Hand-over after the visit, for design.

The customer builds loading units and sells them to machine-tool builders, who fit them into their own cells. They want a floor-mounted six-axis industrial robot arm to move castings between machines. They expect to take 1,500 a year. The cabinet is theirs and is not part of this job.

What it must do:
- Carry 50 kg, gripper included, with the centre of mass up to 150 mm ahead of the tool flange and 100 mm off its axis.
- Reach 2,061 mm from the turning axis to the wrist centre.
- Reach these speeds, from the floor up: 180, 178, 178, 250, 250 and 360°/s.
- Turn ±180° about the vertical, because machines stand all round it, and bend the wrist at least ±110°.
- Repeat within ±0.1 mm.

What it must fit:
- Their floor plate has M20 holes on 230 × 400 and 385 × 320 mm rectangles (the first figure runs front to back). It has two 16 mm pins, 197 mm ahead and 118 mm left of centre, and diagonally opposite.
- Grippers follow ISO 9409-1-80-6-M8.
- The sockets at the rear may stand no more than 500 mm behind the turning axis.
- The crane allows 650 kg.
- Supply is three-phase 200 V, about 4 kVA.
- Gripper services are two air lines and one 24 V cable, from the floor to the elbow.

Conditions are three shifts in coolant mist and splash: IP54 for the body and IP67 for the wrist. The three main axes need mechanical stops to ISO 10218-1. Axis positions must survive three months without power, and the fitter must be able to renew whatever keeps them without losing them.

Price decides this order. We need a works cost of no more than €14,000 per arm at that volume, without the cabinet.

---

## What the load asks of each joint

I name the axes S, L, U, R, B and T from the floor up. The worst pose at rest is full stretch, with the load 150 mm ahead of the flange. I estimate the moving masses at 114 kg for the lower arm, 64 kg at the elbow, 28 kg for the forearm and 11 kg for the hand.

L then holds 9.81 × (50×2.25 + 11×1.98 + 28×1.52 + 64×0.97 + 114×0.36) ≈ 2,750 N m. U holds 9.81 × (50×1.38 + 11×1.12 + 28×0.65 + 64×0.10) ≈ 1,040 N m. At the wrist the load's lever is 0.34 m, which with the hand makes about 180 N m on B or R. T sees 50×9.81×0.1 = 49 N m.

S's motor holds no weight, but it turns about 530 kg m² at full stretch.

## Link lengths and a one-sided arm

The shoulder stands 145 mm ahead of S and 540 mm up. The lower arm is 870 mm long, the elbow offset 210 mm and the forearm 1,025 mm. Reach is 145 + 870 + √(1025² + 210²) = 2,061 mm.

A forked lower arm would give each joint two bearings. But the elbow housing has to swing through, and with U's motor on its axis it reaches 175 mm left and over 100 mm right. The fork would stand about 280 mm open, with a cheek on each side. One overhung arm, about 90 mm deep, hangs instead on the main bearings of the L and U reducers.

A balancer would relieve L, but by the estimated masses 2,750 N m is just within one reducer and a 3.7 kW motor, so I save its cost.

## Wrist motors behind the forearm

Three 1 kW motors near the wrist would shorten the drives. Together they weigh 16.7 kg. Moved 0.85 m outward they add 140 N m to U, which then needs 1,180 N m against its rated 1,078. So they sit over the elbow and drive through the forearm.

R turns the whole forearm. B runs through a tube shaft and a mitre pair. T runs through a shaft inside that tube, mitre gears and three spur gears in the hand.

The inner shaft turns at 60 × 50 = 3,000 rpm. A 15–16 mm bar over 0.82 m whirls at about 2,800 rpm, so a sealed bearing steadies it halfway. I estimate that this lifts the whirling speed to 10,000 rpm.

## Six drives

All reducers are bought cycloidal units with their own main bearings. All motors are bought servos with a brake and absolute encoder.

| Axis | Ratio | Motor speed / limit, rpm | Needed at rest / rated, N m |
|---|---|---|---|
| S | 116 | 3,490 / 4,500 | none / 1,960 |
| L | 141 | 4,180 / 4,500 | 2,750 / 2,800 |
| U | 121 | 3,590 / 4,500 | 1,040 / 1,078 |
| R | 89 | 3,720 / 5,000 | 180 / 220 |
| B | 110 | 4,580 / 5,000 | 180 / 245 |
| T | 61 | 3,660 / 5,000 | 49 / 150 |

S peaks at 4,900 N m. That gives 4,900/530 = 9.2 rad/s², or 0.34 s to full speed. R's bearing carries the whole forearm: I estimate 2,310 N m when S and U start together, against 3,430 allowed.

L's input seal runs on 55 mm at 70 turns a second, which is 12 m/s, so it is FKM. The slower U seal is NBR.

## Cables through a joint that turns fully

A motor on the S axis would force the harness outside a joint that turns 360° in all. I set the motor beside the axis, with 30 teeth driving 100, and use a hollow reducer with a tube of 60 mm bore through it.

The 22 lines are clamped on the head and in the base, with over 1,090 mm between the clamps: 180/1.09 = 165° of twist a metre. A straight run of that length would break the 500 mm rear limit, so the lines make a lap inside the 336 mm drum.

The lines for the elbow continue in a 42 mm conduit outside the lower arm, with slack loops at L and U. They end in a box on the elbow, which also has the two air ports and the user socket. Only the gripper's hoses and cable run outside the forearm.

## Stops that let S pass 180°

A fixed stop would take its own width out of the turn. A post on the head therefore pushes a lever on the base 40° aside, and stops at about 182.7° either way. Peak torque puts 4,900/0.222 = 22 kN on the post. The lever's finger then lies on a milled wall right behind the polyurethane sleeve, so it is squeezed and not bent. Two springs bring it back toward the middle.

L has a cast dog that meets two buffers flat, 2° past each end. U has a sleeved post that meets the edges of the lower arm.

## Materials and processes at 1,500 a year

The seven large bodies are sand castings with machined joints. They need cored rooms and curved walls, and this volume would be slow to repay large dies. Draft, corner radii and machining stock follow from that.

The base is cast iron, and the head and lower arm are ductile iron. Every casting beyond the arm is A356, because each kilogram there loads U and L. At the lower arm's 155 mm waist, the section modulus is about 190 cm³. Even L's full peak of 7,800 N m gives only 41 MPa there, against at least 110 MPa or so that notched ductile iron bears in fatigue.

Spur gears are 16MnCr5, hobbed, case-hardened and polished. Ground flanks would be quieter, but the cost aim rules them out, so each mesh gets 0.1 module of backlash. Shafts are turned 42CrMo4. Panels, brackets and flat covers are laser-cut sheet, folded where needed. Gaskets are die-cut. The S motor base is milled, and the tool flange is turned from C45.

## Keeping coolant out and positions in

Pilots and joint faces carry O-rings, and turning joints have lip seals. Each reducer has a grease nipple on one side and an outlet plug on the other.

A 7 Ah battery feeds the encoders at under 1 mA, so it lasts over 7,000 hours. It sits with its board on a hatch in the base. The hatch comes out on a slack lead. With a single inlet on the board, the cabinet would have to stay on while the pack is changed, and a moving arm could strike the fitter there. So the board has two inlets. The fitter locks the cabinet's main switch off, plugs the fresh pack in beside the old one and only then unplugs the old one, so that the encoders stay powered. A diode behind each inlet keeps the fresh pack from charging the old. This has to be done before the old pack is flat, after 7,000 hours without power at the latest.

## Building and servicing it

The S reducer goes on the base, then the head, S motor, L reducer and L motor, lower arm and elbow. The forearm, its nested shafts and the R reducer are built on the bench and pushed into the elbow as one unit. The wrist motors, hand and flange follow, then the brackets and harness. Two-pin gauge holes set each joint's zero. The connector panel draws back with its lines attached.

## Check against the brief

- Payload and its offset: not yet shown. By estimated masses the torque at rest is within every axis's rating, but L works at 98% of its rating and U at 96%. The parts are to be weighed and motor heating in long holds tested; if either axis goes over, it needs a balancer or a larger drive. The tilting loads on every main bearing but R's are to be worked out and tested.
- Reach: met, 2,061 mm.
- Speeds: every motor stays below its speed limit. But lifting the load at full stretch at 178°/s takes 2,750 × 3.1 = 8.5 kW on L, more than its 3.7 kW motor gives continuously, and 1,040 × 3.1 = 3.2 kW on U's 1.8 kW motor, so their torque curves and heating over a real cycle are to be worked out and full speed under load tested; if they fall short, larger motors must go in.
- Full turn and wrist bend: met, ±180° and ±125°.
- Repeatability: to be tested. Backlash of 0.2 mm on S's 100 mm pitch radius, divided by 34.86, is 0.12 mm at full reach if a point is approached from both sides. Each arcminute of play in S's reducer adds 0.6 mm, so points must be approached from one side.
- Mass: met by estimate, about 550 kg of the crane's 650.
- Rear limit: met, 422 mm over the socket levers.
- Floor plate and tool flange: met, with M20 holes on 230 × 400 and 385 × 320 mm, 16 mm pin holes at 197 and 118 mm, and six M8 on an 80 mm circle.
- Stops on three axes: present, but ISO 10218-1 wants them to stop the arm at full speed and rated load. On S that is ½ × 530 × 3.14² = 2.6 kJ; what each stop absorbs is to be worked out, and a full-speed crash is to be tested. It crushes the buffers and bends S's post, and these are then renewed. R, B and T have controller limits only.
- IP54 and IP67: to be tested. First the EPDM grommet, inserts, stoppers and lid gasket must change to NBR, as EPDM swells in oily coolant.
- Three shifts: not shown. The life of the reducers, gears and twisted lines is to be worked out for the customer's cycle.
- Supply, 200 V and 4 kVA: missed at the peaks. The motors suit the voltage, but L's 8.5 kW alone is above 4 kVA while it lasts, and speeding up at L's full peak torque takes up to 7,800 × 3.1 = 24 kW, so the supply can suffice only on average, and consumption over a real cycle is to be tested. The customer must tell us whether the supply bears such peaks; if not, their cabinet needs capacitors to cover them, still to be sized.
- Gripper services: met.
- Positions without power: met. A fresh pack, which is plugged in before the old one comes out, lasts about 290 days against the three months asked.
- Cost: not costed, so the €14,000 stays open until every piece is priced at 1,500 a year. Polished gears, no balancer, sand castings and flat sheet covers serve it.

Other trade-offs: the gears will be louder than ground ones, the conduit is a wear part, and R, B and T are coupled. The controller cancels this: with each turn of R it turns B's motor 44/32 = 1.375 times and T's 39/32 = 1.219 times, and with each turn of B it turns T's another 1.219 times. At full speed that adds 57 rpm to B's motor and 102 to T's, and both stay below their limits. We give the customer these ratios with the arm. The model does not have the capacitors for the supply peaks.

design.py (build123d, millimetres) builds the pieces and their assembly, and ends with product, the parts list, where each made piece names the folder of its shop programs. Its other words: bodies: what moves as one, the first standing still; joins: how the copies of a body hold; joints: a tree, each at 0 in the pose drawn; stops: copies that meet at the end of a range; couples: gears, screws, belts and cables; followers: pushed along until they touch; springs: their two ends; cables: drawn only; order: each copy with the way it comes from, and how far; show: about six seconds of the product at work; stands: false if it is held, hung or bolted down; mounted: what a wall, door or bench holds; pushed: stays until it is moved on; part_of: the larger machine; yearly: how many are made in a year; spec: the ratings, loads, sizes and flows of such a product; drives: what moves each axis; tools: tool points with their payload. Part 1 of 5:

FILE: design.py
"""Six-axis floor-mounted handling robot: 50 kg at 2061 mm, axes S, L, U, R, B and T."""
import math
from bisect import bisect
from functools import cache
from itertools import accumulate
from typing import NamedTuple

from build123d import *


# ---------------------------------------------------------------- links and pose
SHOULDER_AHEAD, SHOULDER_HIGH = 145, 540
ARM_LENGTH, ELBOW_OFFSET, FOREARM_LENGTH, HAND_LENGTH = 870, 210, 1025, 175
LEAN, TILT = 25, 68
S_RANGE, L_RANGE, U_RANGE, B_RANGE, ROLL_RANGE = (-180, 180), (-90, 135), (-80, 206), (-125, 125), (-360, 360)
PAYLOAD_KG = 50

FLOOR = Location()
SHOULDER = Pos(SHOULDER_AHEAD, 0, SHOULDER_HIGH) * Rot(0, -LEAN, 0)
ELBOW = SHOULDER * Pos(0, 0, ARM_LENGTH)
FOREARM = ELBOW * Pos(0, 0, ELBOW_OFFSET)
WRIST = FOREARM * Pos(FOREARM_LENGTH, 0, 0)
HAND = WRIST * Rot(0, TILT, 0)

# Turns that point a piece's z axis to one side of its link.
UP, DOWN, RIGHT, LEFT = Location(), Rot(180, 0, 0), Rot(90, 0, 0), Rot(-90, 0, 0)
AHEAD = Plane((0, 0, 0), (0, 1, 0), (1, 0, 0)).location
ASTERN = Plane((0, 0, 0), (0, -1, 0), (-1, 0, 0)).location

# ---------------------------------------------------------------- shop standards
PITCH = {3: 0.5, 4: 0.7, 5: 0.8, 6: 1, 8: 1.25, 10: 1.5, 12: 1.75, 16: 2, 20: 2.5}
TAP_DRILL = {3: 2.5, 4: 3.3, 5: 4.2, 6: 5, 8: 6.8, 10: 8.5, 12: 10.2, 16: 14}
CLEARANCE = {3: 3.4, 4: 4.5, 5: 5.5, 6: 6.6, 8: 9, 10: 11, 12: 13.5, 16: 17.5, 20: 22}
COUNTERBORE = {4: 8, 5: 10, 6: 11, 8: 15, 10: 18, 12: 20, 16: 26, 20: 40}
CAP_HEAD = {3: (5.5, 2.5), 4: (7, 3), 5: (8.5, 4), 6: (10, 5), 8: (13, 6), 10: (16, 8), 12: (18, 10), 16: (24, 14), 20: (30, 17)}  # head, key
BUTTON_HEAD = {4: (7.6, 2.2, 2.5), 6: (10.5, 3.3, 4)}  # head, height, key
KEYS = {12: (4, 4, 2.5), 14: (5, 5, 3), 19: (6, 6, 3.5), 24: (8, 7, 4), 30: (6, 4, 2.5), 35: (10, 8, 5)}  # DIN 6885, low form on the 30 tube: width, height, depth in the shaft
DRILL_POINT, JIG_POINT, PRESSURE_ANGLE = 140, 118, 20
LEAD_IN, BACKLASH, MITRE_BACKLASH = 0.6, 0.05, 0.1  # a spur tooth is cut thin by that share of its module
PILOT_PLAY, WIDE_PILOT_PLAY, RING_GRIP = 0.04, 0.1, 0.01  # pilots up to 120 and over; an M7 seat grips its bearing
DOWEL_FLOAT = 1  # a dowel has this much room to each end of its slot
STOCK, DRAFT, LEAST_DRAFT, BLEND = 4, 1.5, 1, 6  # machining stock, draft and fillets of the sand castings
FACING_RADIUS, WINDOW_CORNER = 10, 3  # corners that the facing cutter leaves, and of windows in sheet


def sin(degrees):
    return math.sin(math.radians(degrees))


def cos(degrees):
    return math.cos(math.radians(degrees))


def tan(degrees):
    return math.tan(math.radians(degrees))


def polar(radius, degrees):
    return radius * cos(degrees), radius * sin(degrees)


def circle_of(count, diameter, first=0, step=None):
    return tuple(polar(diameter / 2, first + k * (step or 360 / count)) for k in range(count))


def corners(width, height):
    return tuple((x * width / 2, y * height / 2) for x, y in ((1, 1), (-1, 1), (-1, -1), (1, -1)))


def lift(z):
    return Pos(0, 0, z)


def spin(degrees):
    return Rot(0, 0, degrees)


CENTRE = ((0, 0),)


class Land(NamedTuple):
    """A machined round face; the metal is taken off up to stock above it, outside the diameter inner."""
    place: Location
    d: float
    inner: float = 0
    stock: float = 2 * STOCK


class Flat(NamedTuple):
    """A machined rectangular face."""
    place: Location
    width: float
    height: float
    stock: float = 2 * STOCK


class Flank(NamedTuple):
    """An upright face that the side of an end mill cuts, from place down; x runs along it, and y points out of the metal."""
    place: Location
    length: float
    depth: float
    stock: float = 2 * STOCK


class Bore(NamedTuple):
    """A bore from a face; cored is the hole that is there before. A fit has a lead-in."""
    place: Location
    d: float
    depth: float
    cored: float = 0
    fit: bool = True


class Hole(NamedTuple):
    """A drilled hole, from place down."""
    place: Location
    d: float
    depth: float
    point: int = DRILL_POINT
    ream: bool = False


class Dowel(NamedTuple):
    """A dowel that stands half in each of two pieces."""
    place: Location
    d: float
    length: float

    def on(self, frame):
        return self._replace(place=frame * self.place)

    def other_side(self):
        return self._replace(place=self.place * DOWN)

    @property
    def depth(self):
        return self.length / 2 + 1


class DowelSlot(NamedTuple):
    """Takes a dowel that stands beside a pilot. It runs along x, toward the pilot's axis, so that the pilot centres and the dowel only clocks"""
    dowel: Dowel

    @property
    def place(self):
        return self.dowel.place

    @property
    def wide(self):
        return self.dowel.d + PILOT_PLAY


class Bolts(NamedTuple):
    """Screws of one joint. place is on the tapped piece's face, z toward the heads; grip runs from there to the heads."""
    place: Location
    spots: tuple
    size: int
    length: float
    grip: float
    sunk: float = 0  # depth of the counterbores
    through: float = 0  # the tapped hole opens into a room this deep
    head: str = "ISO4762"
    point: int = DRILL_POINT

    def on(self, frame):
        return self._replace(place=frame * self.place)

    @property
    def pitch(self):
        return PITCH[self.size]

    @property
    def thread(self):
        usual = math.ceil(self.length - self.grip + 2 * self.pitch)
        return self.through if 0 < self.through <= usual + 3 * self.pitch else usual

    @property
    def drilled(self):
        return self.through or math.ceil(self.thread + 2 * self.pitch)

    @property
    def name(self):
        return f"{self.head} M{self.size}x{self.length}"


class Turned(NamedTuple):
    """A round piece along z from start: steps of (diameter, up to z) outside and inside, with chamfered edges."""
    start: float
    outside: tuple
    inside: tuple = ()
    edge: float = 0.5

    @property
    def end(self):
        return self.outside[-1][1]

    def contour(self, inner=False):
        """(radius, z) along the outside or the bore."""
        steps, way, points = self.inside if inner else self.outside, -1 if inner else 1, []
        for k, (d, z1) in enumerate(steps):
            z0, ends = steps[k - 1][1] if k else self.start, []
            for near in (k - 1, k + 1):
                fall = way * (d - steps[near][0]) / 2 if 0 <= near < len(steps) else 3 * self.edge
                ends.append(self.edge if d and fall >= 2 * self.edge else 0)
            r, (c0, c1) = d / 2, ends
            points += [(r - way * c0, z0)] * bool(c0) + [(r, z0 + c0), (r, z1 - c1)] + [(r - way * c1, z1)] * bool(c1)
        return points


class Gear(NamedTuple):
    """Involute spur teeth from z0 to z1; a tooth and the keyway lie on x."""
    # The flanks are polished in the tumbler, not ground as a robot's are, so a mesh is cut to 0.1 module of backlash:
    # the quench takes 0.13 of S's 0.2 mm and 0.06 of the wrist's 0.15 at most
    module: float
    teeth: int
    z0: float
    z1: float

    @property
    def tip(self):
        return self.module * (self.teeth + 2)

    @property
    def backlash(self):
        return BACKLASH * self.module


class Key(NamedTuple):
    """A parallel key on the x side of a shaft, with its middle at z. A square-ended one bears on its whole length; its seat runs out at the shaft's end."""
    shaft: int
    length: float
    z: float
    square: bool = False

    @property
    def seat(self):
        return self.length + KEYS[self.shaft][0] * self.square

    @property
    def place(self):
        return Plane((self.shaft / 2 - KEYS[self.shaft][2], 0, self.z), (0, 0, 1), (1, 0, 0)).location

    @property
    def keyway(self):
        return self.shaft / 2 + KEYS[self.shaft][1] - KEYS[self.shaft][2] + 0.3


class Mitre(NamedTuple):
    """A mitre gear with its apex at the origin: toe and back are its end faces."""
    module: float
    teeth: int
    face: float
    toe: float
    back: float
    hub: float
    bore: int


class Plug(NamedTuple):
    """A keyed round plug, seated on z = 0. With elbow, its cable leaves along x, that far from its axis."""
    thread: int
    pitch: float
    d: float
    high: float
    elbow: float = 0

    @property
    def outlet(self):
        return Pos(self.elbow, 0, self.high - self.d / 2) * AHEAD if self.elbow else lift(self.high)


class Motor(NamedTuple):
    """An AC servo motor; its flange face is z = 0 and its shaft points up."""
    side: float
    pilot: float
    circle: float
    screw: int
    flange: float
    stator: float
    brake: float
    encoder: float
    shaft: int
    shaft_length: float
    plug: Plug
    socket_offset: float = 0

    @property
    def key(self):
        return Key(self.shaft, self.shaft_length - 15, self.shaft_length / 2 + 3)

    @property
    def o_ring(self):
        return round(self.pilot) - 18

    @property
    def end_screw(self):
        return Bolts(lift(self.shaft_length), CENTRE, 8, 20, 2.5)

    def bolts(self, length, through=0):
        return Bolts(UP * DOWN, circle_of(4, self.circle, 45), self.screw, length, self.flange, through=through)

    @property
    def sockets(self):
        """Power and encoder sockets, on the x side of the brake housing and of the encoder cap."""
        return (Plane((self.side / 2, self.socket_offset, -self.stator - self.brake / 2), (0, 0, -1), (1, 0, 0)).location,
                Plane((self.side / 2 - 6, self.socket_offset, -self.stator - self.brake - self.encoder / 2), (0, 0, -1), (1, 0, 0)).location)


class Spring(NamedTuple):
    """A tension spring with a hook at each end."""
    wire: float
    outer: float
    coils: int
    free: float
    fitted: float


class Leaf(NamedTuple):
    """A flat part of a sheet piece: outline (x, y[, corner radius]), holes (x, y, d), windows (x, y, width, height)
    and flanges (from, to, leaf), each folded up square along an edge that has the metal on its left."""
    outline: tuple
    holes: tuple = ()
    windows: tuple = ()
    flanges: tuple = ()


def centres(a, b):
    return a.module * (a.teeth + b.teeth) / 2


def meshed(gear, turn, mate, bearing):
    """The turn of mate when gear stands at turn and mate lies at that bearing from it."""
    return bearing + 180 + 180 / mate.teeth - (turn - bearing) * gear.teeth / mate.teeth


def box_outline(x0, y0, x1, y1, radius):
    return ((x0, y0, radius), (x1, y0, radius), (x1, y1, radius), (x0, y1, radius))


def both_halves(half):
    """An outline that is symmetric about x, from its upper half."""
    return tuple(half) + tuple((p[0], -p[1], *p[2:]) for p in reversed(half) if p[1])


def holes_for(spots, d):
    return tuple((x, y, d) for x, y in spots)


def spots_on(place, spots):
    return tuple(tuple((place * Pos(*spot)).position)[:2] for spot in spots)


def radial(axis, angle, radius, z):
    """A place on a cylinder about the z axis of axis, facing outward."""
    return axis * spin(angle) * Pos(radius, 0, z) * AHEAD


def zero_holes(angle, *spots):
    """A reamed hole (axis, radius, z) on each side of a joint. At the joint's zero a gauge with two pins goes into both, and the encoder is set."""
    return tuple(Hole(radial(axis, angle, radius, z), 5, 8, JIG_POINT, ream=True) for axis, radius, z in spots)


# Each reducer has its grease nipple on one side and its outlet plug on the other, so that new grease drives the old through it.
SEAL_WASHER, PORT_FACE_D, GREASE_WAY = (8.2, 12, 1), 16, 5
NIPPLE = dict(spots=CENTRE, size=6, length=5, grip=0, head="Nipple")
DRAIN = dict(spots=CENTRE, size=8, length=10, grip=SEAL_WASHER[2])


# ---------------------------------------------------------------- servo motors, with 24 V brake and absolute encoder
MOTOR_PILOT_HIGH, MOTOR_RECESS, MOTOR_SHOULDER = 3, 3.1, 4  # a gear seats on the shaft's shoulder, clear of the pilot's face
SOCKET_HIGH, SOCKET_NECK = 10, 3
MAIN_PLUG, ELBOW_PLUG, WRIST_PLUG, ENCODER_PLUG = Plug(50, 1.5, 56, 66, 52), Plug(36, 1.5, 42, 52, 42), Plug(23, 1, 28, 40), Plug(17, 1, 21, 32)
BIG_MOTOR = Motor(176, 114.3, 200, 12, 18, 120, 62, 36, 35, 68, MAIN_PLUG)  # 3.7 kW, 23.5 N m: S and L
ELBOW_MOTOR = Motor(130, 110, 145, 8, 12, 87, 46, 32, 24, 50, ELBOW_PLUG)  # 1.8 kW, 11.5 N m: U
WRIST_MOTOR = Motor(100, 95, 115, 6, 10, 100, 40, 34, 19, 40, WRIST_PLUG, 16)  # 1 kW, 3.2 N m: R, B and T
CORD, FACE_GROOVE = 2, (3.3, 1.5)  # cord of the O-rings; width and depth of a groove or recess in a face
END_PLAY = 0.1  # what lies in a bore ends this far short of it, so that the joint faces clamp

# ---------------------------------------------------------------- base
FOOT_OUTLINE = ((205, 85), (227, 130), (227, 178), (165, 227), (90, 227), (55, 205))  # one quarter
FOOT_HIGH, FOOT_CORNER, BASE_PARTING = 29, 30, 12
DRUM_D, DRUM_HIGH, DRUM_ROOM_D, DRUM_WELL_D = 376, 228, 336, 322
DECK_UNDER, DECK_TOP = 134, 178
RIB_ANGLE, RIB_THICK, RIB_HIGH, RIB_REACH = 50, 16, 210, 236
BOX_BACK, BOX_WIDE, BOX_HIGH, BOX_WALL = 382, 272, 218, 13
BOX_WINDOW = (212, 152)
BOX_ROOF = 25  # it ties the walls of the S stop to the drum
ANCHOR_SPOTS = corners(230, 400) + corners(385, 320)  # eight M20 into the floor plate
ANCHOR_SEAT, ANCHOR_WASHER = 26, 3
FLOOR_DOWELS = tuple(Dowel(Pos(side * 197, side * 118) * DOWN, 16, 36) for side in (1, -1))  # two pins in the floor plate locate the base, so that taught points outlast an exchange
EARTH_LUG = 1  # thickness
EYE_SEAT_D, HATCH_PAD_WIDE, HATCH_PAD_HIGH, HATCH_PAD_SLOPE = 36, 120, BOX_HIGH - 12, 40  # the pad's flanks slope, so that its face ends in blunt edges
LIFTING_EYES = Bolts(lift(ANCHOR_SEAT), corners(325, 400), 16, 27, 0, through=ANCHOR_SEAT)  # for four M16 eyebolts, 7 kN each
RATING_PLATE, RATING_PLATE_THICK = Leaf(box_outline(-45, -18, 45, 18, 3)), 1
BOX_SIDE = Pos(0, -BOX_WIDE / 2, BASE_PARTING) * Rot(90 - LEAST_DRAFT, 0, 0)
RATING_PLATE_AT = BOX_SIDE * Pos(-318, 46)
BOX_FRONT = -196  # the wall inside the box, over the way into the drum
BASE_EARTH = Bolts(Pos(BOX_FRONT, -60, 178) * ASTERN, CENTRE, 6, 10, EARTH_LUG, head="ISO7380")
HOLDING_HOLES = Bolts(lift(DECK_UNDER - 16), circle_of(6, 288, -125, 50), 6, 0, DECK_TOP - DECK_UNDER + 17)  # they hold the casting on the mill, and are stopped up
STOPPER = Turned(-8, ((7.8, 0), (11, 1.5)), edge=0.4)
WELL_DRAIN = Bolts(Pos(0, DRUM_WELL_D / 2 - 2, DECK_TOP + 5) * LEFT, CENTRE, 6, 0, 31)  # splash water leaves the well by it
BOTTOM_RECESS, BOTTOM_D, BOTTOM_RING, COVER_THICK = (382, 7), 378, 345, 3  # a cover closes the base from below
BOTTOM = lift(BOTTOM_RECESS[1]) * DOWN
BOTTOM_SCREWS = Bolts(BOTTOM, circle_of(12, 364, 15), 6, 12, COVER_THICK, head="ISO7380")
ANCHORS = Bolts(UP, ANCHOR_SPOTS, 20, 60, ANCHOR_SEAT + ANCHOR_WASHER, head="Anchor screw")

# ---------------------------------------------------------------- S axis
S_FACE, S_MOUNT, S_THICK = 170, 87, 102  # height of the carrier's face; from there to the head's face and to the reducer's top
S_REDUCER = lift(S_FACE)
S_CARRIER_D, S_PILOT_D, S_RATIO = 260, 310, 34.86
TUBE_D, TUBE_BORE, TUBE_FLANGE_D, TUBE_FLANGE = 68, 60, 76, 6
S_CARRIER = Turned(0, ((S_CARRIER_D - WIDE_PILOT_PLAY, 40), (280, 62), (S_CARRIER_D, S_THICK)), ((TUBE_D + 1, 29.5), (99, 40.5), (91, S_THICK)), 1)
S_CASE = Turned(12, ((S_PILOT_D, 62), (368, S_MOUNT), (S_PILOT_D - WIDE_PILOT_PLAY, S_THICK)), ((261, 39.5), (281, 62.5), (261, S_THICK)), 1)
S_WHEEL_SEAT, S_WHEEL_BORE = 120, 85
S_INPUT = Turned(30, ((98, 40), (90, S_THICK + 1), (125, S_WHEEL_SEAT), (S_WHEEL_BORE - PILOT_PLAY, 126)), ((72, 126),))
S_CARRIER_BOLTS = Bolts(UP, circle_of(9, 216), 16, 100, 78, sunk=24)
S_CASE_BOLTS = Bolts(lift(S_MOUNT), circle_of(5, 340, 54, 21) + circle_of(8, 340, 172, 22.5), 12, 50, 28, sunk=64, through=25)  # none under the S motor's pinion
S_DOWEL = Dowel(spin(20) * Pos(108, 0), 10, 24)
CABLE_TUBE = Turned(END_PLAY - TUBE_FLANGE, ((TUBE_FLANGE_D - PILOT_PLAY, 0), (TUBE_D, 159)), ((TUBE_BORE, 159),), 0.8)
TUBE_GROOVE = (TUBE_FLANGE_D, -TUBE_FLANGE / 2)
S_WAY = Hole(S_REDUCER * Pos(0, 112), GREASE_WAY, 18)  # grease rises by it through the reducer and past the gears, to the outlet over the pinion
S_NIPPLE = Bolts(Pos(0, 187, S_FACE - 16) * LEFT, through=76, **NIPPLE)._replace(size=8)
S_ZERO = zero_holes(-60, (UP, 184, 214), (UP, 194, 270))

# ---------------------------------------------------------------- harness through S
# A pipe clamp on the head and one under the deck squeeze a rubber insert on to it. Between them every line has over 1090 mm,
# with a lap round the drum: it twists 165 degrees a metre at each end of S, and bends on 7.5 diameters, at the worst.
CLAMP_WIDE, CLAMP_LONG, CLAMP_HALF, CLAMP_PLATE, CLAMP_SPOTS = 71, 30, 29, 3, ((-26, 0), (26, 0))  # DIN 3015 pipe clamp, group 5, between two plates
CLAMP_BORE, CLAMP_AXIS, BRACKET_THICK = 42, CLAMP_PLATE + CLAMP_HALF, 6
CLAMP_SCREWS = Bolts(UP, CLAMP_SPOTS, 6, 70, 2 * CLAMP_AXIS, through=BRACKET_THICK)
INSERT = Turned(-37, ((CLAMP_BORE + 1, CLAMP_LONG / 2),), edge=0.8)  # about the middle of the clamp, which squeezes its rim by a fifth; on the head its long end seals the bore
SEAL_BOSS_D, SEAL_TOP, HEAD_CORE = 79, 352, CLAMP_BORE - 2 * STOCK
SADDLE = lift(SEAL_TOP + 1 + CLAMP_LONG / 2)  # there the boss goes on as one half of the clamp
SADDLE_TOP = SADDLE.position.Z + CLAMP_LONG / 2 + 1
SADDLE_SCREWS = Bolts(SADDLE * RIGHT, CLAMP_SPOTS, 6, 45, CLAMP_AXIS, point=JIG_POINT)
CORES = ("u", "v", "w", "earth", "brake")
LAYERS = ((CENTRE, {"U power": 9}),  # the lines lie in three layers: their spots, names and diameters
          (circle_of(6, 17.5), dict.fromkeys(("R power", "B power", "T power", "brakes", "U and R encoders", "B and T encoders"), 7.5)),
          (circle_of(15, 32, 222), {"air 1": 6, "air 2": 6, "user": 6, **{f"L {core}": 5 for core in CORES}, "L encoder": 6, "S encoder": 6, **{f"S {core}": 5 for core in CORES}}))
RISERS = {line: (*spot, d) for spots, lines in LAYERS for spot, (line, d) in zip(spots, lines.items())}
DECK_BORE, BUSH_BORE, BUSH_FLANGE = 62, 57, (78, 7)  # a plastic bush with a rounded mouth, under the deck
LOOP_RADIUS, LAP_RADIUS, LOOP_DIVE, LAP_RISE = 72, 114, 45, 12
LOOP_BENDS = (((LOOP_RADIUS, -90, LOOP_DIVE / 2),) * 2 + ((LOOP_RADIUS, 180, 30),) * 3 + ((LOOP_RADIUS, 180 - LOOP_DIVE, 30),) * 3  # radius, toward which side of the bundle, and how far
              + ((2 * LOOP_RADIUS, 180 - LOOP_DIVE, 30),) * 3 + ((LAP_RADIUS, 180 - LOOP_DIVE + LAP_RISE, 30),) * 6)


def bent(place, bend):
    radius, toward, angle = bend
    return place * spin(toward) * Pos(radius, 0) * Rot(0, -angle, 0) * Pos(-radius, 0) * spin(-toward)


LOOP = list(accumulate(LOOP_BENDS, bent, initial=lift(DECK_UNDER + 5)))  # sections of the bundle, from the deck down
HARNESS_AT = Pos(BOX_FRONT - BRACKET_THICK, LOOP[-1].position.Y, LOOP[-1].position.Z) * AHEAD
SHELF_WIDE, SHELF_LONG, SHELF_EDGE, SHELF_CLAMP_AT = 76, 40, CLAMP_AXIS + 2 * BRACKET_THICK, 22  # the bracket's shelf reaches toward the drum, and the clamp hangs under it
HARNESS_SCREWS = Bolts(lift(BRACKET_THICK) * DOWN, ((-18, -62), (18, -62)), 6, 16, BRACKET_THICK, head="ISO7380")
HARNESS_BRACKET = Leaf(((-SHELF_WIDE / 2, SHELF_EDGE), (SHELF_WIDE / 2, SHELF_EDGE), (SHELF_WIDE / 2, 74, 10), (-SHELF_WIDE / 2, 74, 10)),
                       holes_for(spots_on(HARNESS_SCREWS.place, HARNESS_SCREWS.spots), CLEARANCE[6]),
                       flanges=(((-SHELF_WIDE / 2, SHELF_EDGE), (SHELF_WIDE / 2, SHELF_EDGE), Leaf(((0, 0), (SHELF_WIDE, 0), (SHELF_WIDE, SHELF_LONG, 4), (0, SHELF_LONG, 4)))),))

# ---------------------------------------------------------------- gears of S
S_WHEEL, S_PINION = Gear(2, 100, 0, 20), Gear(2, 30, 44, 68.5)
S_WHEEL_BLANK = Turned(0, ((S_WHEEL.tip, S_WHEEL.z1),), ((S_WHEEL_BORE, 11), (128, S_WHEEL.z1)))
S_PINION_BLANK = Turned(MOTOR_SHOULDER, ((50, S_PINION.z0), (S_PINION.tip, S_PINION.z1)), ((BIG_MOTOR.shaft, S_PINION.z1),))
S_WHEEL_BOLTS = Bolts(UP, circle_of(6, 108), 8, 20, S_WHEEL_BLANK.inside[0][1])
S_MOTOR_ANGLE, PAD_HIGH, MOTOR_BASE_THICK, PINION_WELL_D = 155, 338, 18, 70
MOTOR_BASE = spin(S_MOTOR_ANGLE) * Pos(centres(S_WHEEL, S_PINION), 0, PAD_HIGH)
S_MOTOR = MOTOR_BASE * lift(MOTOR_BASE_THICK) * spin(-90) * DOWN
S_MOTOR_BOLTS = BIG_MOTOR.bolts(35, through=MOTOR_BASE_THICK)
MOTOR_BASE_BOLTS = Bolts(UP, circle_of(4, 134), 8, 20, 9, sunk=9)
MOTOR_BASE_CORNER, MOTOR_BASE_SPIGOT = 12, (78, 5)
MOTOR_BASE_BORES = (Bore(lift(MOTOR_BASE_THICK), BIG_MOTOR.pilot, MOTOR_RECESS),
                    Bore(lift(MOTOR_BASE_THICK - MOTOR_RECESS), PINION_WELL_D, MOTOR_BASE_THICK + MOTOR_BASE_SPIGOT[1] - MOTOR_RECESS, fit=False))
S_OUTLET = Bolts(Pos(BIG_MOTOR.side / 2, 20, MOTOR_BASE_THICK / 2) * AHEAD, through=64, **DRAIN)  # in the motor base, at the top of the room, so that the air leaves too
TUBE_SEAL, TUBE_SEAL_AT = (TUBE_D, 85, 10), 316  # bore, outside, width

# ---------------------------------------------------------------- L axis
L_FACE, L_MOUNT, L_THICK, L_MOTOR_FACE = 106, 66, 125, 76
L_AXIS = Pos(SHOULDER_AHEAD, 0, SHOULDER_HIGH) * RIGHT
L_ON_HEAD, L_ON_ARM = L_AXIS * lift(L_FACE), RIGHT * lift(L_FACE)
L_CARRIER_D, L_PILOT_D, L_RATIO = 245, 284, 141
L_CARRIER = Turned(-L_THICK, ((230, -80), (256, -45), (L_CARRIER_D - WIDE_PILOT_PLAY, 0)), ((58, -103), (32, -56), (0, 0)), 1)
L_CASE = Turned(-L_THICK, ((268, -86), (L_PILOT_D - WIDE_PILOT_PLAY, -L_MOUNT), (325, -38), (L_PILOT_D, -10)), ((231, -80.5), (257, -44.5), (246, -10)), 1)
L_INPUT = Turned(MOTOR_SHOULDER, ((55, 76), (30, 110)), ((BIG_MOTOR.shaft, BIG_MOTOR.shaft_length + 0.5), (CLEARANCE[8], 110)))
L_CASE_BOLTS = Bolts(lift(-L_MOUNT), circle_of(16, 304, 360 / 32), 12, 50, 28)
L_CARRIER_BOLTS = Bolts(UP, circle_of(12, 200), 16, 55, 28)
L_DOWEL = Dowel(spin(90) * Pos(70, 0), 10, 24)
L_MOTOR = L_AXIS * lift(-L_MOTOR_FACE) * spin(180)
L_MOTOR_BOLTS, L_INPUT_SCREW = BIG_MOTOR.bolts(35), BIG_MOTOR.end_screw._replace(length=60, grip=L_INPUT.end - BIG_MOTOR.shaft_length)
L_SEAL = (55, 72, 8)
L_OUTLET = Bolts(Pos(20, -72), through=L_THICK, **DRAIN)  # in the carrier, behind the plugged hole of the cover

# ---------------------------------------------------------------- turning head
HEAD_UNDER = S_FACE + S_MOUNT
HEAD_DISC = ((0, 250), (192, 250), (194, 281), (187, 292), (166, 298), (150, 320), (120, 329), (0, 335))  # radius, height
HEAD_ROOM = ((0, 240), (150, 240), (150, 282), (124, 312), (0, TUBE_SEAL_AT))
HEAD_RING = ((0, -80), (128, -80), (140, -72), (165, -36), (171, -20), (172, 0), (169, 44), (0, 44))  # radius, toward the arm
RING_ROOM = ((0, -46), (120, -46), (138, -24), (138, 50), (0, 50))
HEAD_NECK = ((280, 70, 180, -42, 98, 4, 0), (335, 58, 254, -42, 92, 4, 0), (400, 36, 288, -41, 76, 4, 0), (470, 2, 298, -40, 58, 4, 0), (540, -10, 300, -38, 44, 4, 0))
MOTOR_PAD, BRACKET_PAD, FORK_BOSS = (-198, -44, 272, 345, 138), (-146, -58, 280, 345, 146), (66, 166, 262, 320, 140)  # x from, to; z from, to; reach
NECK_POCKET = ((104, 334, 20), (208, 324, 40), (248, 396, 16), (145, 375, 60), (104, 381, 20))  # open to the left, between two stout legs
JACKING_HOLES = Bolts(lift(304), tuple(polar(170, angle) for angle in (64.5, 106.5, 250.5, 295.5)), 6, 58, 0, through=58)  # they push the head off its pilot, and hold it on the mill
HEAD_EYES = tuple(Bolts(Pos(138, 0, 300) * side * lift(FORK_BOSS[4] - 2), CENTRE, 16, 20, 0) for side in (RIGHT, LEFT))  # for the shipping brackets, and to lift the head
L_NIPPLE = Bolts(L_MOTOR * Pos(0, 105) * DOWN, through=31, **NIPPLE)

# ---------------------------------------------------------------- stops of S, L and U; R, B and T have the controller's limits only
# Each lies a few degrees past its range. Its buffer bears the drive's peak torque; a crash at full speed crushes it, and metal backs it.
OVERRUN = 2
LUG_ANGLES, LUG_RADII, LUG_WIDE, LUG_END = (68, -7), (167, 205), 56, 96  # the lugs reach under the arm, and a dog on it meets their buffers
LUG_BACKS = (53, 13)  # the upper lug runs back over the ring, so that the mill's vises grip its two ends
LUG_STOCK, PAD_D, PAD_THICK, PAD_AT = 3, 40, 20, (184, 73)
LUG_FACES = tuple(L_AXIS * spin(angle) * Pos(PAD_AT[0], 0, PAD_AT[1]) * side * lift(LUG_WIDE / 2) for angle, side in zip(LUG_ANGLES, (LEFT, RIGHT)))
PAD_STUDS = tuple(Bolts(face, CENTRE, 8, 12, 0, point=JIG_POINT) for face in LUG_FACES)
DOG_RADII, DOG_END = (168, 202), 48
DOG_LEAD = (360 + LUG_ANGLES[1] - LUG_ANGLES[0] - (L_RANGE[1] - L_RANGE[0]) - 2 * OVERRUN) / 2  # from a lug to the dog's middle when they meet
DOG_ANGLE = LUG_ANGLES[0] + DOG_LEAD + L_RANGE[1] + OVERRUN
L_ZERO = zero_holes(LUG_ANGLES[1], (L_AXIS, LUG_RADII[1] + 1, 70), (RIGHT, 160, 150))
# S and U have a steel post in a bore, with a polyurethane sleeve that stands proud of the post's head
POST_D, POST_SEAT, POST_HEAD, BUFFER_HIGH = 32, 40, (38, 4), 30
S_BUFFER, U_BUFFER = (POST_D, 68, BUFFER_HIGH), (POST_D, 56, BUFFER_HIGH)
POST_LONG = POST_SEAT + BUFFER_HIGH + POST_HEAD[1]
POST_SCREW = Bolts(UP, CENTRE, 8, 80, POST_LONG - 10)
STOP_POST = Turned(0, ((POST_D - PILOT_PLAY, POST_SEAT + BUFFER_HIGH), (POST_HEAD[0], POST_LONG)), ((CLEARANCE[8], POST_SCREW.grip), (COUNTERBORE[8], POST_LONG)))
NOSE_PAD, S_POST_AT = (170, 254, 251, 326, 34), 222
S_STOP = POST_SCREW.on(Pos(S_POST_AT, 0, HEAD_UNDER + POST_SEAT) * DOWN)
# The post pushes a lever on the base aside before it stops, so that S turns past 180 degrees both ways. At 182.7 the finger lies on a wall
# of the base right behind the sleeve, and is squeezed, not bent
LEVER_AT, LEVER_THICK, LEVER_PLAY, LEVER_SWING = Pos(-315, 0, 230), 25, 0.3, 40
LEVER_BOSS = both_halves(((49, 44, 20), (64, 72, 10), (64, 112, 10), (-51, 112, 10)))  # its front clears the sleeve's orbit
LEVER_BOSS_HIGH, LEVER_SLOT, PIVOT_BOSS = 24, 92, (64, 158)  # height over the slot's floor; the boss inside the box, and its foot
FINGER_WIDE, FINGER_LONG, WALL_AT, WALL_LONG = 36, 120, 74, 60
STOP_LEVER = Leaf(both_halves(((-54, 15, 8), (-14, 35, 20), (14, 35, 20), (40, FINGER_WIDE / 2, 20), (FINGER_LONG, FINGER_WIDE / 2, 12))), ((0, 0, POST_D + 1),))  # it swings loosely on its cut hole
LEVER_WALLS = tuple(Flank(LEVER_AT * spin(side * LEVER_SWING) * Pos(WALL_AT, side * FINGER_WIDE / 2, LEVER_THICK) * spin(90 + 90 * side), WALL_LONG, LEVER_THICK, 20) for side in (1, -1))
# Two springs pull on the lever's tail and bring it back to within 5 degrees of the middle, so that the sleeve always meets the finger's flank
SPRING_PIN, PIN_NECK, PIN_SUNK = (6, 25), (4, 1.6, 21.5), 14  # DIN 1469 pin: diameter, length; its neck: diameter, width, height
PIN_BEHIND, TAIL_PIN, ANCHOR_PIN = 40, 7, 100
TAIL_PINS, ANCHOR_PINS = ([Pos(-PIN_BEHIND, side * y, LEVER_THICK - PIN_SUNK) for side in (1, -1)] for y in (TAIL_PIN, ANCHOR_PIN))
TAIL_HOLES, ANCHOR_HOLES = ([Hole(frame * pin * lift(PIN_SUNK), SPRING_PIN[0], PIN_SUNK, JIG_POINT) for pin in pins] for frame, pins in ((UP, TAIL_PINS), (LEVER_AT, ANCHOR_PINS)))
LEVER_SPRING = Spring(1.2, 12, 30, 56, ANCHOR_PIN - TAIL_PIN - SPRING_PIN[0])  # 0.5 N/mm; it works between 64 and 114 long
PIVOT_SEAT = POST_SEAT + BUFFER_HIGH - LEVER_THICK - LEVER_PLAY
LEVER_PIVOT = POST_SCREW.on(LEVER_AT * lift(-PIVOT_SEAT))

# ---------------------------------------------------------------- U axis
U_FACE, U_MOUNT, U_THICK, U_MOTOR_FACE = 113, 55, 92, 10
U_ON_ELBOW, U_ON_ARM = RIGHT * lift(U_FACE), lift(ARM_LENGTH) * RIGHT * lift(U_FACE)
U_CARRIER_D, U_PILOT_D, U_RATIO = 182, 208, 121
U_CARRIER = Turned(-U_THICK, ((168, -62), (190, -36), (U_CARRIER_D - WIDE_PILOT_PLAY, 0)), ((42, -62), (24, -34), (0, 0)), 1)
U_CASE = Turned(-U_THICK, ((194, -73), (U_PILOT_D - WIDE_PILOT_PLAY, -U_MOUNT), (244, -33), (U_PILOT_D, -9)), ((169, -62.5), (191, -35.5), (183, -9)), 1)
U_INPUT = Turned(MOTOR_SHOULDER, ((40, 58), (22, 75)), ((ELBOW_MOTOR.shaft, ELBOW_MOTOR.shaft_length + 0.5), (CLEARANCE[8], 75)))
U_CASE_BOLTS = Bolts(lift(-U_MOUNT), circle_of(12, 227, 15), 10, 40, 22)
U_CARRIER_BOLTS = Bolts(UP, circle_of(9, 132), 12, 40, 22)
U_DOWEL = Dowel(spin(20) * Pos(66, 0), 10, 24)
U_MOTOR = RIGHT * lift(-U_MOTOR_FACE) * spin(180)
U_MOTOR_BOLTS, U_INPUT_SCREW = ELBOW_MOTOR.bolts(25), ELBOW_MOTOR.end_screw._replace(length=40, grip=U_INPUT.end - ELBOW_MOTOR.shaft_length)
U_SEAL = (40, 55, 8)
U_NIPPLE, U_OUTLET = Bolts(U_MOTOR * Pos(0, 80) * DOWN, through=27, **NIPPLE), Bolts(UP, through=35, **DRAIN)  # the outlet is in the carrier, under the cover
U_ZERO = zero_holes(180, (RIGHT, 124, 30), (lift(ARM_LENGTH) * RIGHT, 115, 150))

# ---------------------------------------------------------------- lower arm
ARM_PARTING, ARM_WALL, ARM_COVER_FACE, ARM_PLATE_FACE = -150, 13, 201, 208
ARM_ROWS = tuple((*row, 5, ARM_PARTING) for row in (  # along the arm; rear, front; outer, inner side
    (-160, -160, 160, -198, -102), (70, -148, 146, -198, -102), (160, -124, 114, -198, -102), (270, -106, 86, -198, -103),
    (380, -102, 66, -198, -105), (500, -105, 52, -198, -108), (620, -110, 45, -198, -110), (720, -114, 56, -198, -110),
    (795, -115, 90, -198, -110), (984, -114, 114, -198, -110)))
ARM_ENDS = dict(start=(160, "z"), end=(114, "z"))


class Hub(NamedTuple):
    """One end of the lower arm: a cup that is bolted to a reducer's carrier and closed by a cover."""
    at: Location
    boss: float
    opening: float
    cover: float
    pilot: float
    recess: float
    well: float
    bolts: Bolts
    dowel: Dowel
    outlet: Bolts
    screws: int

    @property
    def face(self):
        return Pos(0, -ARM_COVER_FACE, self.at.position.Z) * RIGHT

    @property
    def vents(self):
        """They vent the well behind the carrier, and hold the casting on the mill."""
        return Bolts(self.at, circle_of(4, 0.7 * self.well, 45), 6, 0, self.bolts.grip + STOCK + 1)

    @property
    def outlet_way(self):
        return Hole(self.at * self.outlet.place * lift(self.bolts.grip + STOCK + 1), PORT_FACE_D, self.bolts.grip + STOCK + 2)

    @property
    def cover_screws(self):
        return Bolts(UP, circle_of(self.screws, (self.opening + self.boss) / 2 - 3, 180 / self.screws), 6, 12, COVER_THICK, head="ISO7380")


LOWER_HUB = Hub(L_ON_ARM, 296, 238, 286, L_CARRIER_D, 6, 110, L_CARRIER_BOLTS, L_DOWEL, L_OUTLET, 8)
UPPER_HUB = Hub(U_ON_ARM, 212, 164, 204, U_CARRIER_D, 5, 100, U_CARRIER_BOLTS, U_DOWEL, U_OUTLET, 6)
COVER_HOLE = (*tuple(L_OUTLET.place.position)[:2], 18)  # plugged, in the lower cover
BOSS_D = 28

# ---------------------------------------------------------------- R axis and the wrist motors' gears
WRIST_MOTOR_FACE, R_FACE, R_MOUNT, R_THICK = 115, 296, 38, 80
R_REDUCER = AHEAD * lift(R_FACE)
R_CARRIER_D, R_PILOT_D, R_CASE_D, R_RATIO = 125, 182, 222, 41
R_CARRIER = Turned(-R_THICK, ((150, -52), (166, -22), (150, -8), (R_CARRIER_D - WIDE_PILOT_PLAY, 0)), ((51, -14), (40, 0)))
R_CASE = Turned(-R_THICK, ((168, -56), (R_PILOT_D - WIDE_PILOT_PLAY, -R_MOUNT), (R_CASE_D, -18), (R_PILOT_D, -9)), ((151, -52.5), (167, -21.5), (151, -9)))
R_WHEEL, B_WHEEL, T_WHEEL = Gear(1.5, 74, 192, 206), Gear(1.5, 44, 170, 184), Gear(1.5, 39, 147, 161)
R_INPUT = Turned(-R_THICK - 13, ((46 - PILOT_PLAY, R_WHEEL.z1 - R_FACE), (72, -R_THICK - 1), (50, -15)), ((36, -15),))
R_CASE_BOLTS = Bolts(lift(-R_MOUNT), circle_of(12, 204), 10, 40, 20)
R_CARRIER_BOLTS = Bolts(DOWN, circle_of(9, 100, 20), 10, 80, 60, sunk=20)
R_DOWEL = Dowel(spin(120) * Pos(50, 0) * DOWN, 8, 20)
R_WAY = Hole(R_REDUCER * Pos(40, 0) * DOWN, GREASE_WAY, 13)  # from the nipple on the forearm into the carrier
R_NIPPLE = Bolts(radial(R_REDUCER, 0, 74, 11), through=35, **NIPPLE)
R_ZERO = zero_holes(105, (lift(ELBOW_OFFSET) * R_REDUCER, R_CASE_D / 2 + 1, -R_MOUNT - 10), (R_REDUCER, 74, 10))
R_WHEEL_BOLTS = Bolts(lift(R_WHEEL.z1) * DOWN, circle_of(6, 61), 5, 20, R_WHEEL.z1 - R_WHEEL.z0, through=9)
R_PINION, B_PINION, T_PINION = (Gear(1.5, teeth, wheel.z0 - 1 - WRIST_MOTOR_FACE, wheel.z1 + 1 - WRIST_MOTOR_FACE) for wheel, teeth in ((R_WHEEL, 34), (B_WHEEL, 32), (T_WHEEL, 32)))
R_BEARING, B_BEARING, T_BEARING = 90, -24, 204  # where the motors stand round the forearm's axis
R_MOTOR, B_MOTOR, T_MOTOR = (AHEAD * Pos(*polar(centres(wheel, pinion), bearing), WRIST_MOTOR_FACE) * spin(turn)
                             for wheel, pinion, bearing, turn in ((R_WHEEL, R_PINION, R_BEARING, 0), (B_WHEEL, B_PINION, B_BEARING, 0), (T_WHEEL, T_PINION, T_BEARING, 90)))
WRIST_MOTOR_BOLTS = WRIST_MOTOR.bolts(20)


def pinion_blank(gear):
    seat = WRIST_MOTOR.shaft_length + 0.5
    return Turned(MOTOR_SHOULDER, ((36, gear.z0), (gear.tip, gear.z1)), ((WRIST_MOTOR.shaft, seat), (27, gear.z1)))


# Ball bearings: bore, outside, width.
SMALL_BEARING, IDLER_BEARING, TUBE_BEARING, NECK_BEARING, SUPPORT_BEARING, STEADY_BEARING = (12, 24, 6), (10, 26, 8), (30, 42, 7), (30, 55, 13), (60, 78, 10), (15, 21, 4)
SMALL_SEAT, IDLER_SEAT = (bearing[1] - RING_GRIP for bearing in (SMALL_BEARING, IDLER_BEARING))
TUBE_SEAT = TUBE_BEARING[1] + RING_GRIP  # H6: the tube's rear bearing floats in it as the forearm warms
SUPPORT_SEAT, SUPPORT_JOURNAL = SUPPORT_BEARING[1] - 2 * RING_GRIP, SUPPORT_BEARING[0] + RING_GRIP  # N7, in aluminium; k5
SHIM = (12, 18, 1)
TUBE_REAR, TUBE_BEARING_AT, CIRCLIP, CLIP_PLAY = 166, R_WHEEL.z0, (28.6, 36, 1.5), 0.1
R_WHEEL_BLANK = Turned(R_WHEEL.z0, ((R_WHEEL.tip, R_WHEEL.z1),), ((TUBE_SEAT, TUBE_BEARING_AT + TUBE_BEARING[2] + 1), (39, 202), (46, R_WHEEL.z1)))
B_WHEEL_BLANK = Turned(B_WHEEL.z0, ((B_WHEEL.tip, B_WHEEL.z1), (38, TUBE_BEARING_AT)), ((30, TUBE_BEARING_AT),))
T_WHEEL_BLANK = Turned(T_WHEEL.z0, ((T_WHEEL.tip, T_WHEEL.z1), (24, TUBE_REAR - SHIM[2])), ((12, TUBE_REAR - SHIM[2]),))

# ---------------------------------------------------------------- forearm shafts and mitre gears
TUBE_MITRE, INPUT_MITRE, SMALL_MITRE = Mitre(2, 24, 9, 19, 48, 40, 30), Mitre(2, 24, 9, 19, 36, 40, 14), Mitre(1.5, 20, 7, 11, 26, 22, 12)
SEAT_FROM = SMALL_MITRE.back + SHIM[2]  # from a small mitre gear's apex to its first bearing
# The two neck bearings locate the tube both ways. Their inner rings lie between the front sleeve and a washer behind a circlip, which takes
# the mitre gear's thrust too; their outer rings lie between the forearm's spigot and a shim on the wrist housing's shoulder.
CLIP_WASHER, NECK_SHIM = (30, 42, 0.5), (45, NECK_BEARING[1] - 0.1, 2)
TUBE_FRONT, MITRE_AT = FOREARM_LENGTH - SEAT_FROM, FOREARM_LENGTH - TUBE_MITRE.back
NECK_BEARING_AT, CIRCLIPS_AT = MITRE_AT - NECK_SHIM[2] - 2 * NECK_BEARING[2], (B_WHEEL.z0 - CIRCLIP[2], MITRE_AT - CIRCLIP[2])
# The lip seals run on two hardened sleeves, so that the tube is never quenched and keeps its honed bore straight.
SLEEVE, SLEEVE_GRIP = (32, 37, 20), 0.025  # on n6 seats
SLEEVES_AT, SHAFT_SEAL = (R_FACE - 5, NECK_BEARING_AT - SLEEVE[2]), (SLEEVE[1], 47, 7)
SHORT = 0.3  # a shaft ends this far inside its gear, so that the end screw clamps the gear
REAR_FLOAT = 0.5  # the front bearing locates the inner shaft; the rear one stands this far off its shoulder
TUBE_SHAFT = Turned(TUBE_REAR, ((30, CIRCLIPS_AT[0] - CLIP_PLAY), (CIRCLIP[0], B_WHEEL.z0), (30, TUBE_BEARING_AT + TUBE_BEARING[2]), (SLEEVE[0] - 0.1, SLEEVES_AT[0]),
                                (SLEEVE[0] + SLEEVE_GRIP, SLEEVES_AT[0] + SLEEVE[2]), (34, SLEEVES_AT[1]), (SLEEVE[0] + SLEEVE_GRIP, NECK_BEARING_AT - SHORT),
                                (30, CIRCLIPS_AT[1] - CLIP_PLAY), (CIRCLIP[0], MITRE_AT), (30, TUBE_FRONT)),
                    ((SMALL_SEAT, TUBE_REAR + SMALL_BEARING[2] + REAR_FLOAT), (STEADY_BEARING[1], TUBE_FRONT - SMALL_BEARING[2]), (SMALL_SEAT, TUBE_FRONT)), 0.4)
TUBE_KEYS = (Key(30, 14, 183), Key(30, 14, FOREARM_LENGTH - 40))
# The inner shaft runs at 3000 rpm; a sealed bearing halfway along lifts its whirling speed from 2850 to 10000 rpm.
# It is bonded to the shaft against a shoulder, and slides into the tube's honed H7 bore with it.
STEADY_AT = 582
INNER_SHAFT = Turned(T_WHEEL.z0 + SHORT, ((12, TUBE_REAR + SMALL_BEARING[2]), (16, STEADY_AT), (STEADY_BEARING[0] - 0.02, TUBE_FRONT - SMALL_BEARING[2]), (12, FOREARM_LENGTH - SMALL_MITRE.toe - SHORT)))
MITRE_KEY = Key(12, 14, SMALL_MITRE.toe + 7, square=True)  # 73 MPa at T's peak torque
INNER_KEYS = (MITRE_KEY._replace(z=T_WHEEL.z0 + 7), MITRE_KEY._replace(z=FOREARM_LENGTH - MITRE_KEY.z))
END_WASHER = (4.3, 16, 1.5)  # for M4 on the 12 and 14 mm shafts
MITRE_SET_SCREW = 41  # from the apex


def end_screw(place):
    return Bolts(place, CENTRE, 4, 10, SHORT + END_WASHER[2], head="ISO7380")


INNER_SCREWS = (end_screw(lift(INNER_SHAFT.start) * DOWN), end_screw(lift(INNER_SHAFT.end)))

# ---------------------------------------------------------------- elbow housing
U_BARREL = ((0, -14), (112, -14), (122, -9), (124.5, 0), (123, 62), (0, 62))  # radius, toward the arm
U_ROOM = ((0, 16), (92, 16), (99, 22), (99, 70), (0, 70))
GEARCASE = ((108, 79, (104, 75, 14), (103, 32, 40), (53, 134, 16), 137), (165, 82, (104, 75, 22), (103, 30, 50), (52, 132, 22), 136),
            (215, 94, (92, 76, 46), (102, 20, 70), (56, 120, 40), 131), (246, 101, (76, 72, 70), (101, 4, 80), (68, 80, 70), 110))  # x; bottom; three corners; top
GEAR_ROOM = ((136, 58, (84, 56, 20), (85, 8, 30), (32, 112, 20), 115), (192, 62, (84, 56, 24), (85, 8, 34), (32, 112, 20), 115),
             (223, 76, (66, 54, 40), (84, 6, 50), (32, 109, 22), 112))
R_COLLAR = ((0, 200), (88, 200), (R_CASE_D / 2 + 0.5, 233), (R_CASE_D / 2, 265), (0, 265))  # radius, along the forearm
BELLY = ((-80, 40, 100, -46, 12, 4, 0), (-45, 40, 152, -52, 30, 4, 0), (0, 40, 188, -56, 46, 4, 0), (60, 50, 222, -58, 56, 4, 0), (120, 90, 243, -64, 64, 4, 0), (175, 140, 247, -72, 72, 4, 0))
HAUNCH = ((-10, 84, 118, 12, 50), (120, 54, 128, 57, 58))  # it runs the belly's back out over the barrel: x; z from, to; reach to the left and right
BELLY_POCKET = ((134, 8), (168, 8), (204, 66), (214, 108), (96, 108), (112, 64))  # open to the left

BELLY_RIBS, BELLY_RIB_THICK = (((116, -44), (216, 124), 66), ((140, -48), (232, 104), 54)), 10  # up the right side to the collar: x and z of each end, reach
ELBOW_LUG = (22, 68, -148, -100, 40)  # x from, to; z from, to; reach
TOP_PAD, PORT_PAD, GUARD_PAD, SIDE_FACE, TOP_FACE = (116, 242, 310, 355, 46), (176, 226, 172, 222, 102), (216, 257, 136, 206, 118), 114, 350
U_STOP_BOSS, U_MOTOR_LAND = 64, 192
U_STOP = POST_SCREW.on(RIGHT * Pos(*polar(200, 18), 104 - POST_SEAT))  # it meets an edge of the lower arm just past each end of U
R_OUTLET = Bolts(Pos(198, PORT_PAD[4] - STOCK, 195) * LEFT, through=22, **DRAIN)

# ---------------------------------------------------------------- forearm and wrist housing
FOREARM_REAR, WRIST_JOINT, NECK_SPIGOT = R_FACE - 7, 82, 6 - END_PLAY
FOREARM_FRONT = FOREARM_LENGTH - WRIST_JOINT
FOREARM_SKIN = ((74, FOREARM_REAR - 1), (74, 314), (71, 328), (71, 352), (75, 378), (75, 398), (69, 428), (58, 505), (50, 585), (48, 700), (47, FOREARM_FRONT + 8))  # radius, x
FOREARM_ROOM = ((21, 300), (21, 316), (38, 326), (57, 330), (62, 342), (63, 395), (49, 505), (42, 585), (39, 895), (21, 913), (21, 930))  # the wall thickens toward the rear, whence it is fed
FOREARM_BOSSES = ((388, 22, 84), (630, 56, 61), (835, 24, 59))  # x, length, height: tapped for the user's hoses
BOSS_WIDE = 24
FOREARM_TAPS = tuple(Bolts(Pos(x, 0, high), CENTRE if long < 40 else ((-14, 0), (14, 0)), 6, 6, 0) for x, long, high in FOREARM_BOSSES)
HOUSING_D, NEAR_SIDE, FAR_SIDE, NECK_D, CARRIER_PILOT_D, GEAR_WELL_D, CARTRIDGE_D = 104, 43, 37, 94, 58, 54, 34
FOREARM_DRAIN = Bolts(radial(AHEAD, -115, FOREARM_SKIN[2][0], 346) * lift(-12), CENTRE, 6, 0, 12)  # under its stopper a leak past either shaft seal shows, and runs off
WRIST_WASHER = (10.5, 18, 1.6)
WRIST_BOLTS = Bolts(AHEAD * lift(-WRIST_JOINT), corners(22, 73), 10, 120, 100)  # at 34 kN each they hold 775 N m by friction, against R's 690
WRIST_SEAT = WRIST_BOLTS.place * lift(WRIST_BOLTS.grip - WRIST_WASHER[2])
WRIST_NOTCHES = tuple(Flat(WRIST_SEAT * Pos(0, side * (WRIST_BOLTS.spots[0][1] + 10)), 42, 40, 30) for side in (1, -1))  # each seats two washers
WRIST_DOWELS = tuple(R_DOWEL._replace(place=AHEAD * Pos(side * 38.5, 0, -WRIST_JOINT)) for side in (1, -1))
B_OUTLET = Bolts(AHEAD * lift(43), through=17, **DRAIN)

# ---------------------------------------------------------------- B and T axes
B_REDUCER, B_MOUNT, B_THICK, B_PILOT_D, B_RATIO = LEFT * lift(-NEAR_SIDE), 25, 48, 112, 80
B_CARRIER = Turned(-B_THICK, ((100, -38), (104, -24), (100, 0), (CARRIER_PILOT_D - PILOT_PLAY, 4)), ((21, 0), (44, 4)))
B_CASE = Turned(-53, ((B_PILOT_D, -38), (138, -B_MOUNT), (B_PILOT_D - PILOT_PLAY, -11)), ((21, -49), (101, -38.5), (105, -23.5), (101, -11)))
B_INPUT = Turned(-52, ((20, NEAR_SIDE - INPUT_MITRE.back), (INPUT_MITRE.bore, NEAR_SIDE - INPUT_MITRE.toe - SHORT)))
B_INPUT_KEY = Key(INPUT_MITRE.bore, 14, NEAR_SIDE - INPUT_MITRE.toe - 7, square=True)
B_CARRIER_BOLTS = Bolts(DOWN, tuple(spot for middle in (0, 120, 240) for spot in circle_of(3, 78, middle - 25, 25)), 8, 55, 39, sunk=9)  # they hold 1260 N m by friction, against the brake's 860
B_DOWEL = R_DOWEL._replace(place=Pos(*polar(39, 60)))
B_CASE_ACCESS = B_CARRIER_BOLTS._replace(grip=B_THICK + 0.5, sunk=5).on(spin(-TILT))  # the driver reaches those screws through the case
B_CASE_BOLTS = Bolts(lift(-B_MOUNT) * DOWN, circle_of(12, 125, 15), 6, 25, 13)
B_FACE_RING, TRUNNION_RING = 92, 56  # bores of the O-rings on the wrist housing's two sides, outside the screws
CHEEK, CUP_D, CUP_BORE, CUP_FACE, GEAR_FLOOR, GEAR_FACE = 49, 166, 142, 97, 59, 81
COVER_GROOVE = (CUP_BORE, -3.5)
B_COVER = Turned(-7, ((CUP_BORE - WIDE_PILOT_PLAY, 0), (CUP_D, 4), (138, 6)), ((132, 1), (0, 6)))
B_COVER_SCREWS = Bolts(UP, circle_of(8, 154, 360 / 16), 4, 12, 4, head="ISO7380")
B_NIPPLE, COVER_OUTLET = (Bolts(Pos(*spot, B_COVER.end), through=5, **port) for spot, port in (((-12, 25), NIPPLE), ((61, 0), DRAIN)))  # the plug lets the air out from under the cover
B_ZERO = zero_holes(-90, (LEFT, HOUSING_D / 2 + 0.5, 27), (LEFT, 66, 66))
TRUNNION_SEAL, SEAL_BOSS = (65, SUPPORT_BEARING[1], 7), (92, FAR_SIDE + 2)  # it closes the gear cheek behind the support bearing; its boss, and how far in that reaches
TRUNNION_SEAL_AT = CHEEK - 0.5 - TRUNNION_SEAL[2]
CROSS_AT, T_FACE, T_MOUNT, T_THICK, T_RATIO = 87, 160, 33, 47, 50
NOSE_D, NOSE_BACK, NOSE_FACE, T_PILOT_D, T_OUTPUT_D = 134, 56, T_FACE - T_MOUNT, 92, 80
T_REDUCER = AHEAD * lift(T_FACE)
T_CARRIER = Turned(-T_THICK, ((76, -32), (85, -20), (T_OUTPUT_D, 0), (40 - PILOT_PLAY, 3)), ((24, 2 - T_THICK), (17, -12), (0, 0), (PORT_FACE_D, 3)))
T_CASE = Turned(-T_THICK, ((T_PILOT_D - PILOT_PLAY, -T_MOUNT), (NOSE_D, -19), (100 - PILOT_PLAY, -11)), ((77, -32.5), (86, -19.5), (81, -11)))
T_INPUT = Turned(CROSS_AT + SMALL_MITRE.toe + SHORT - T_FACE, ((12, CROSS_AT + SMALL_MITRE.back - T_FACE), (16, -13)))
T_INPUT_KEY = MITRE_KEY._replace(z=CROSS_AT + MITRE_KEY.z - T_FACE)
T_NIPPLE, T_OUTLET = Bolts(Pos(104, -78, 0) * RIGHT, through=57, **NIPPLE), Bolts(UP, through=12, **DRAIN)  # the outlet is in the carrier, behind a hole in the flange
T_ZERO = zero_holes(180, (UP, NOSE_D / 2, -10), (UP, 50, 7.5))
T_SEAL = (T_OUTPUT_D, 100, 7)
WRIST_CAP = Turned(-19, ((NOSE_D, -2),), ((T_SEAL[1], -2),), 1)
T_CASE_BOLTS = Bolts(lift(-T_MOUNT), circle_of(6, 117, 30), 6, 35, 24, sunk=7)
# ISO 9409-1-80-6-M8 tool flange
FLANGE = Turned(0, ((100, HAND_LENGTH - T_FACE),), ((40, 4), (PORT_FACE_D, 9), (50, HAND_LENGTH - T_FACE)))
FLANGE_BOLTS = Bolts(UP, circle_of(5, 64, 48, 60) + circle_of(5, 64, 72, 60), 6, 20, 8, sunk=7)  # at 13 kN each they hold 630 N m by friction, against the brake's 475
FLANGE_DOWEL = Dowel(Pos(30, 0), 6, 10)
FLANGE_SLOT = DowelSlot(FLANGE_DOWEL.other_side())
TOOL_CIRCLE = 80
TOOL_TAPS = Bolts(lift(FLANGE.end), circle_of(6, TOOL_CIRCLE, 30), 8, 12, 0, through=FLANGE.end)
TOOL_DOWEL = Dowel(Pos(TOOL_CIRCLE / 2, 0, FLANGE.end), 8, 14)
TRANSFER = Gear(1.5, 31, GEAR_FLOOR + SHIM[2], 70)
IDLER_AT = (CROSS_AT / 2, math.sqrt(centres(TRANSFER, TRANSFER) ** 2 - (CROSS_AT / 2) ** 2))
TRANSFER_BLANK = Turned(TRANSFER.z0, ((TRANSFER.tip, TRANSFER.z1), (24, TRANSFER.z1 + 5)), ((12, TRANSFER.z1 + 5),))
IDLER_LIP, IDLER_CIRCLIP = 1.5, (22, 27.2, 1.2)  # the idler's bearing lies between a lip and a circlip, so that the gear can't walk
IDLER_BEARING_AT = TRANSFER.z0 + IDLER_LIP
IDLER_BEARING_TOP, IDLER_END = IDLER_BEARING_AT + IDLER_BEARING[2], TRANSFER.z1 + 3
IDLER_BLANK = Turned(TRANSFER.z0, ((TRANSFER.tip, TRANSFER.z1), (35, IDLER_END)), ((23, IDLER_BEARING_AT), (IDLER_SEAT, IDLER_END)))
IDLER_GROOVE = (IDLER_CIRCLIP[1], IDLER_BEARING_TOP, IDLER_BEARING_TOP + IDLER_CIRCLIP[2] + CLIP_PLAY)  # diameter, from, to
IDLER_STUD = Turned(GEAR_FLOOR - 2, ((10 - PILOT_PLAY, GEAR_FLOOR), (14, IDLER_BEARING_AT), (IDLER_BEARING[0], IDLER_BEARING_TOP - SHORT)), ((CLEARANCE[6], IDLER_BEARING_TOP - SHORT),), 0.3)
IDLER_WASHER = (6.4, 14, 2.5)
IDLER_SCREW = Bolts(LEFT * Pos(*IDLER_AT, IDLER_STUD.start), CENTRE, 6, 25, IDLER_BEARING_TOP + IDLER_WASHER[2] - IDLER_STUD.start, head="ISO7380")
CROSS_FLOAT = 0.1  # the bearing behind the mitre gear locates a cross shaft; the far one stands this far off its shoulder
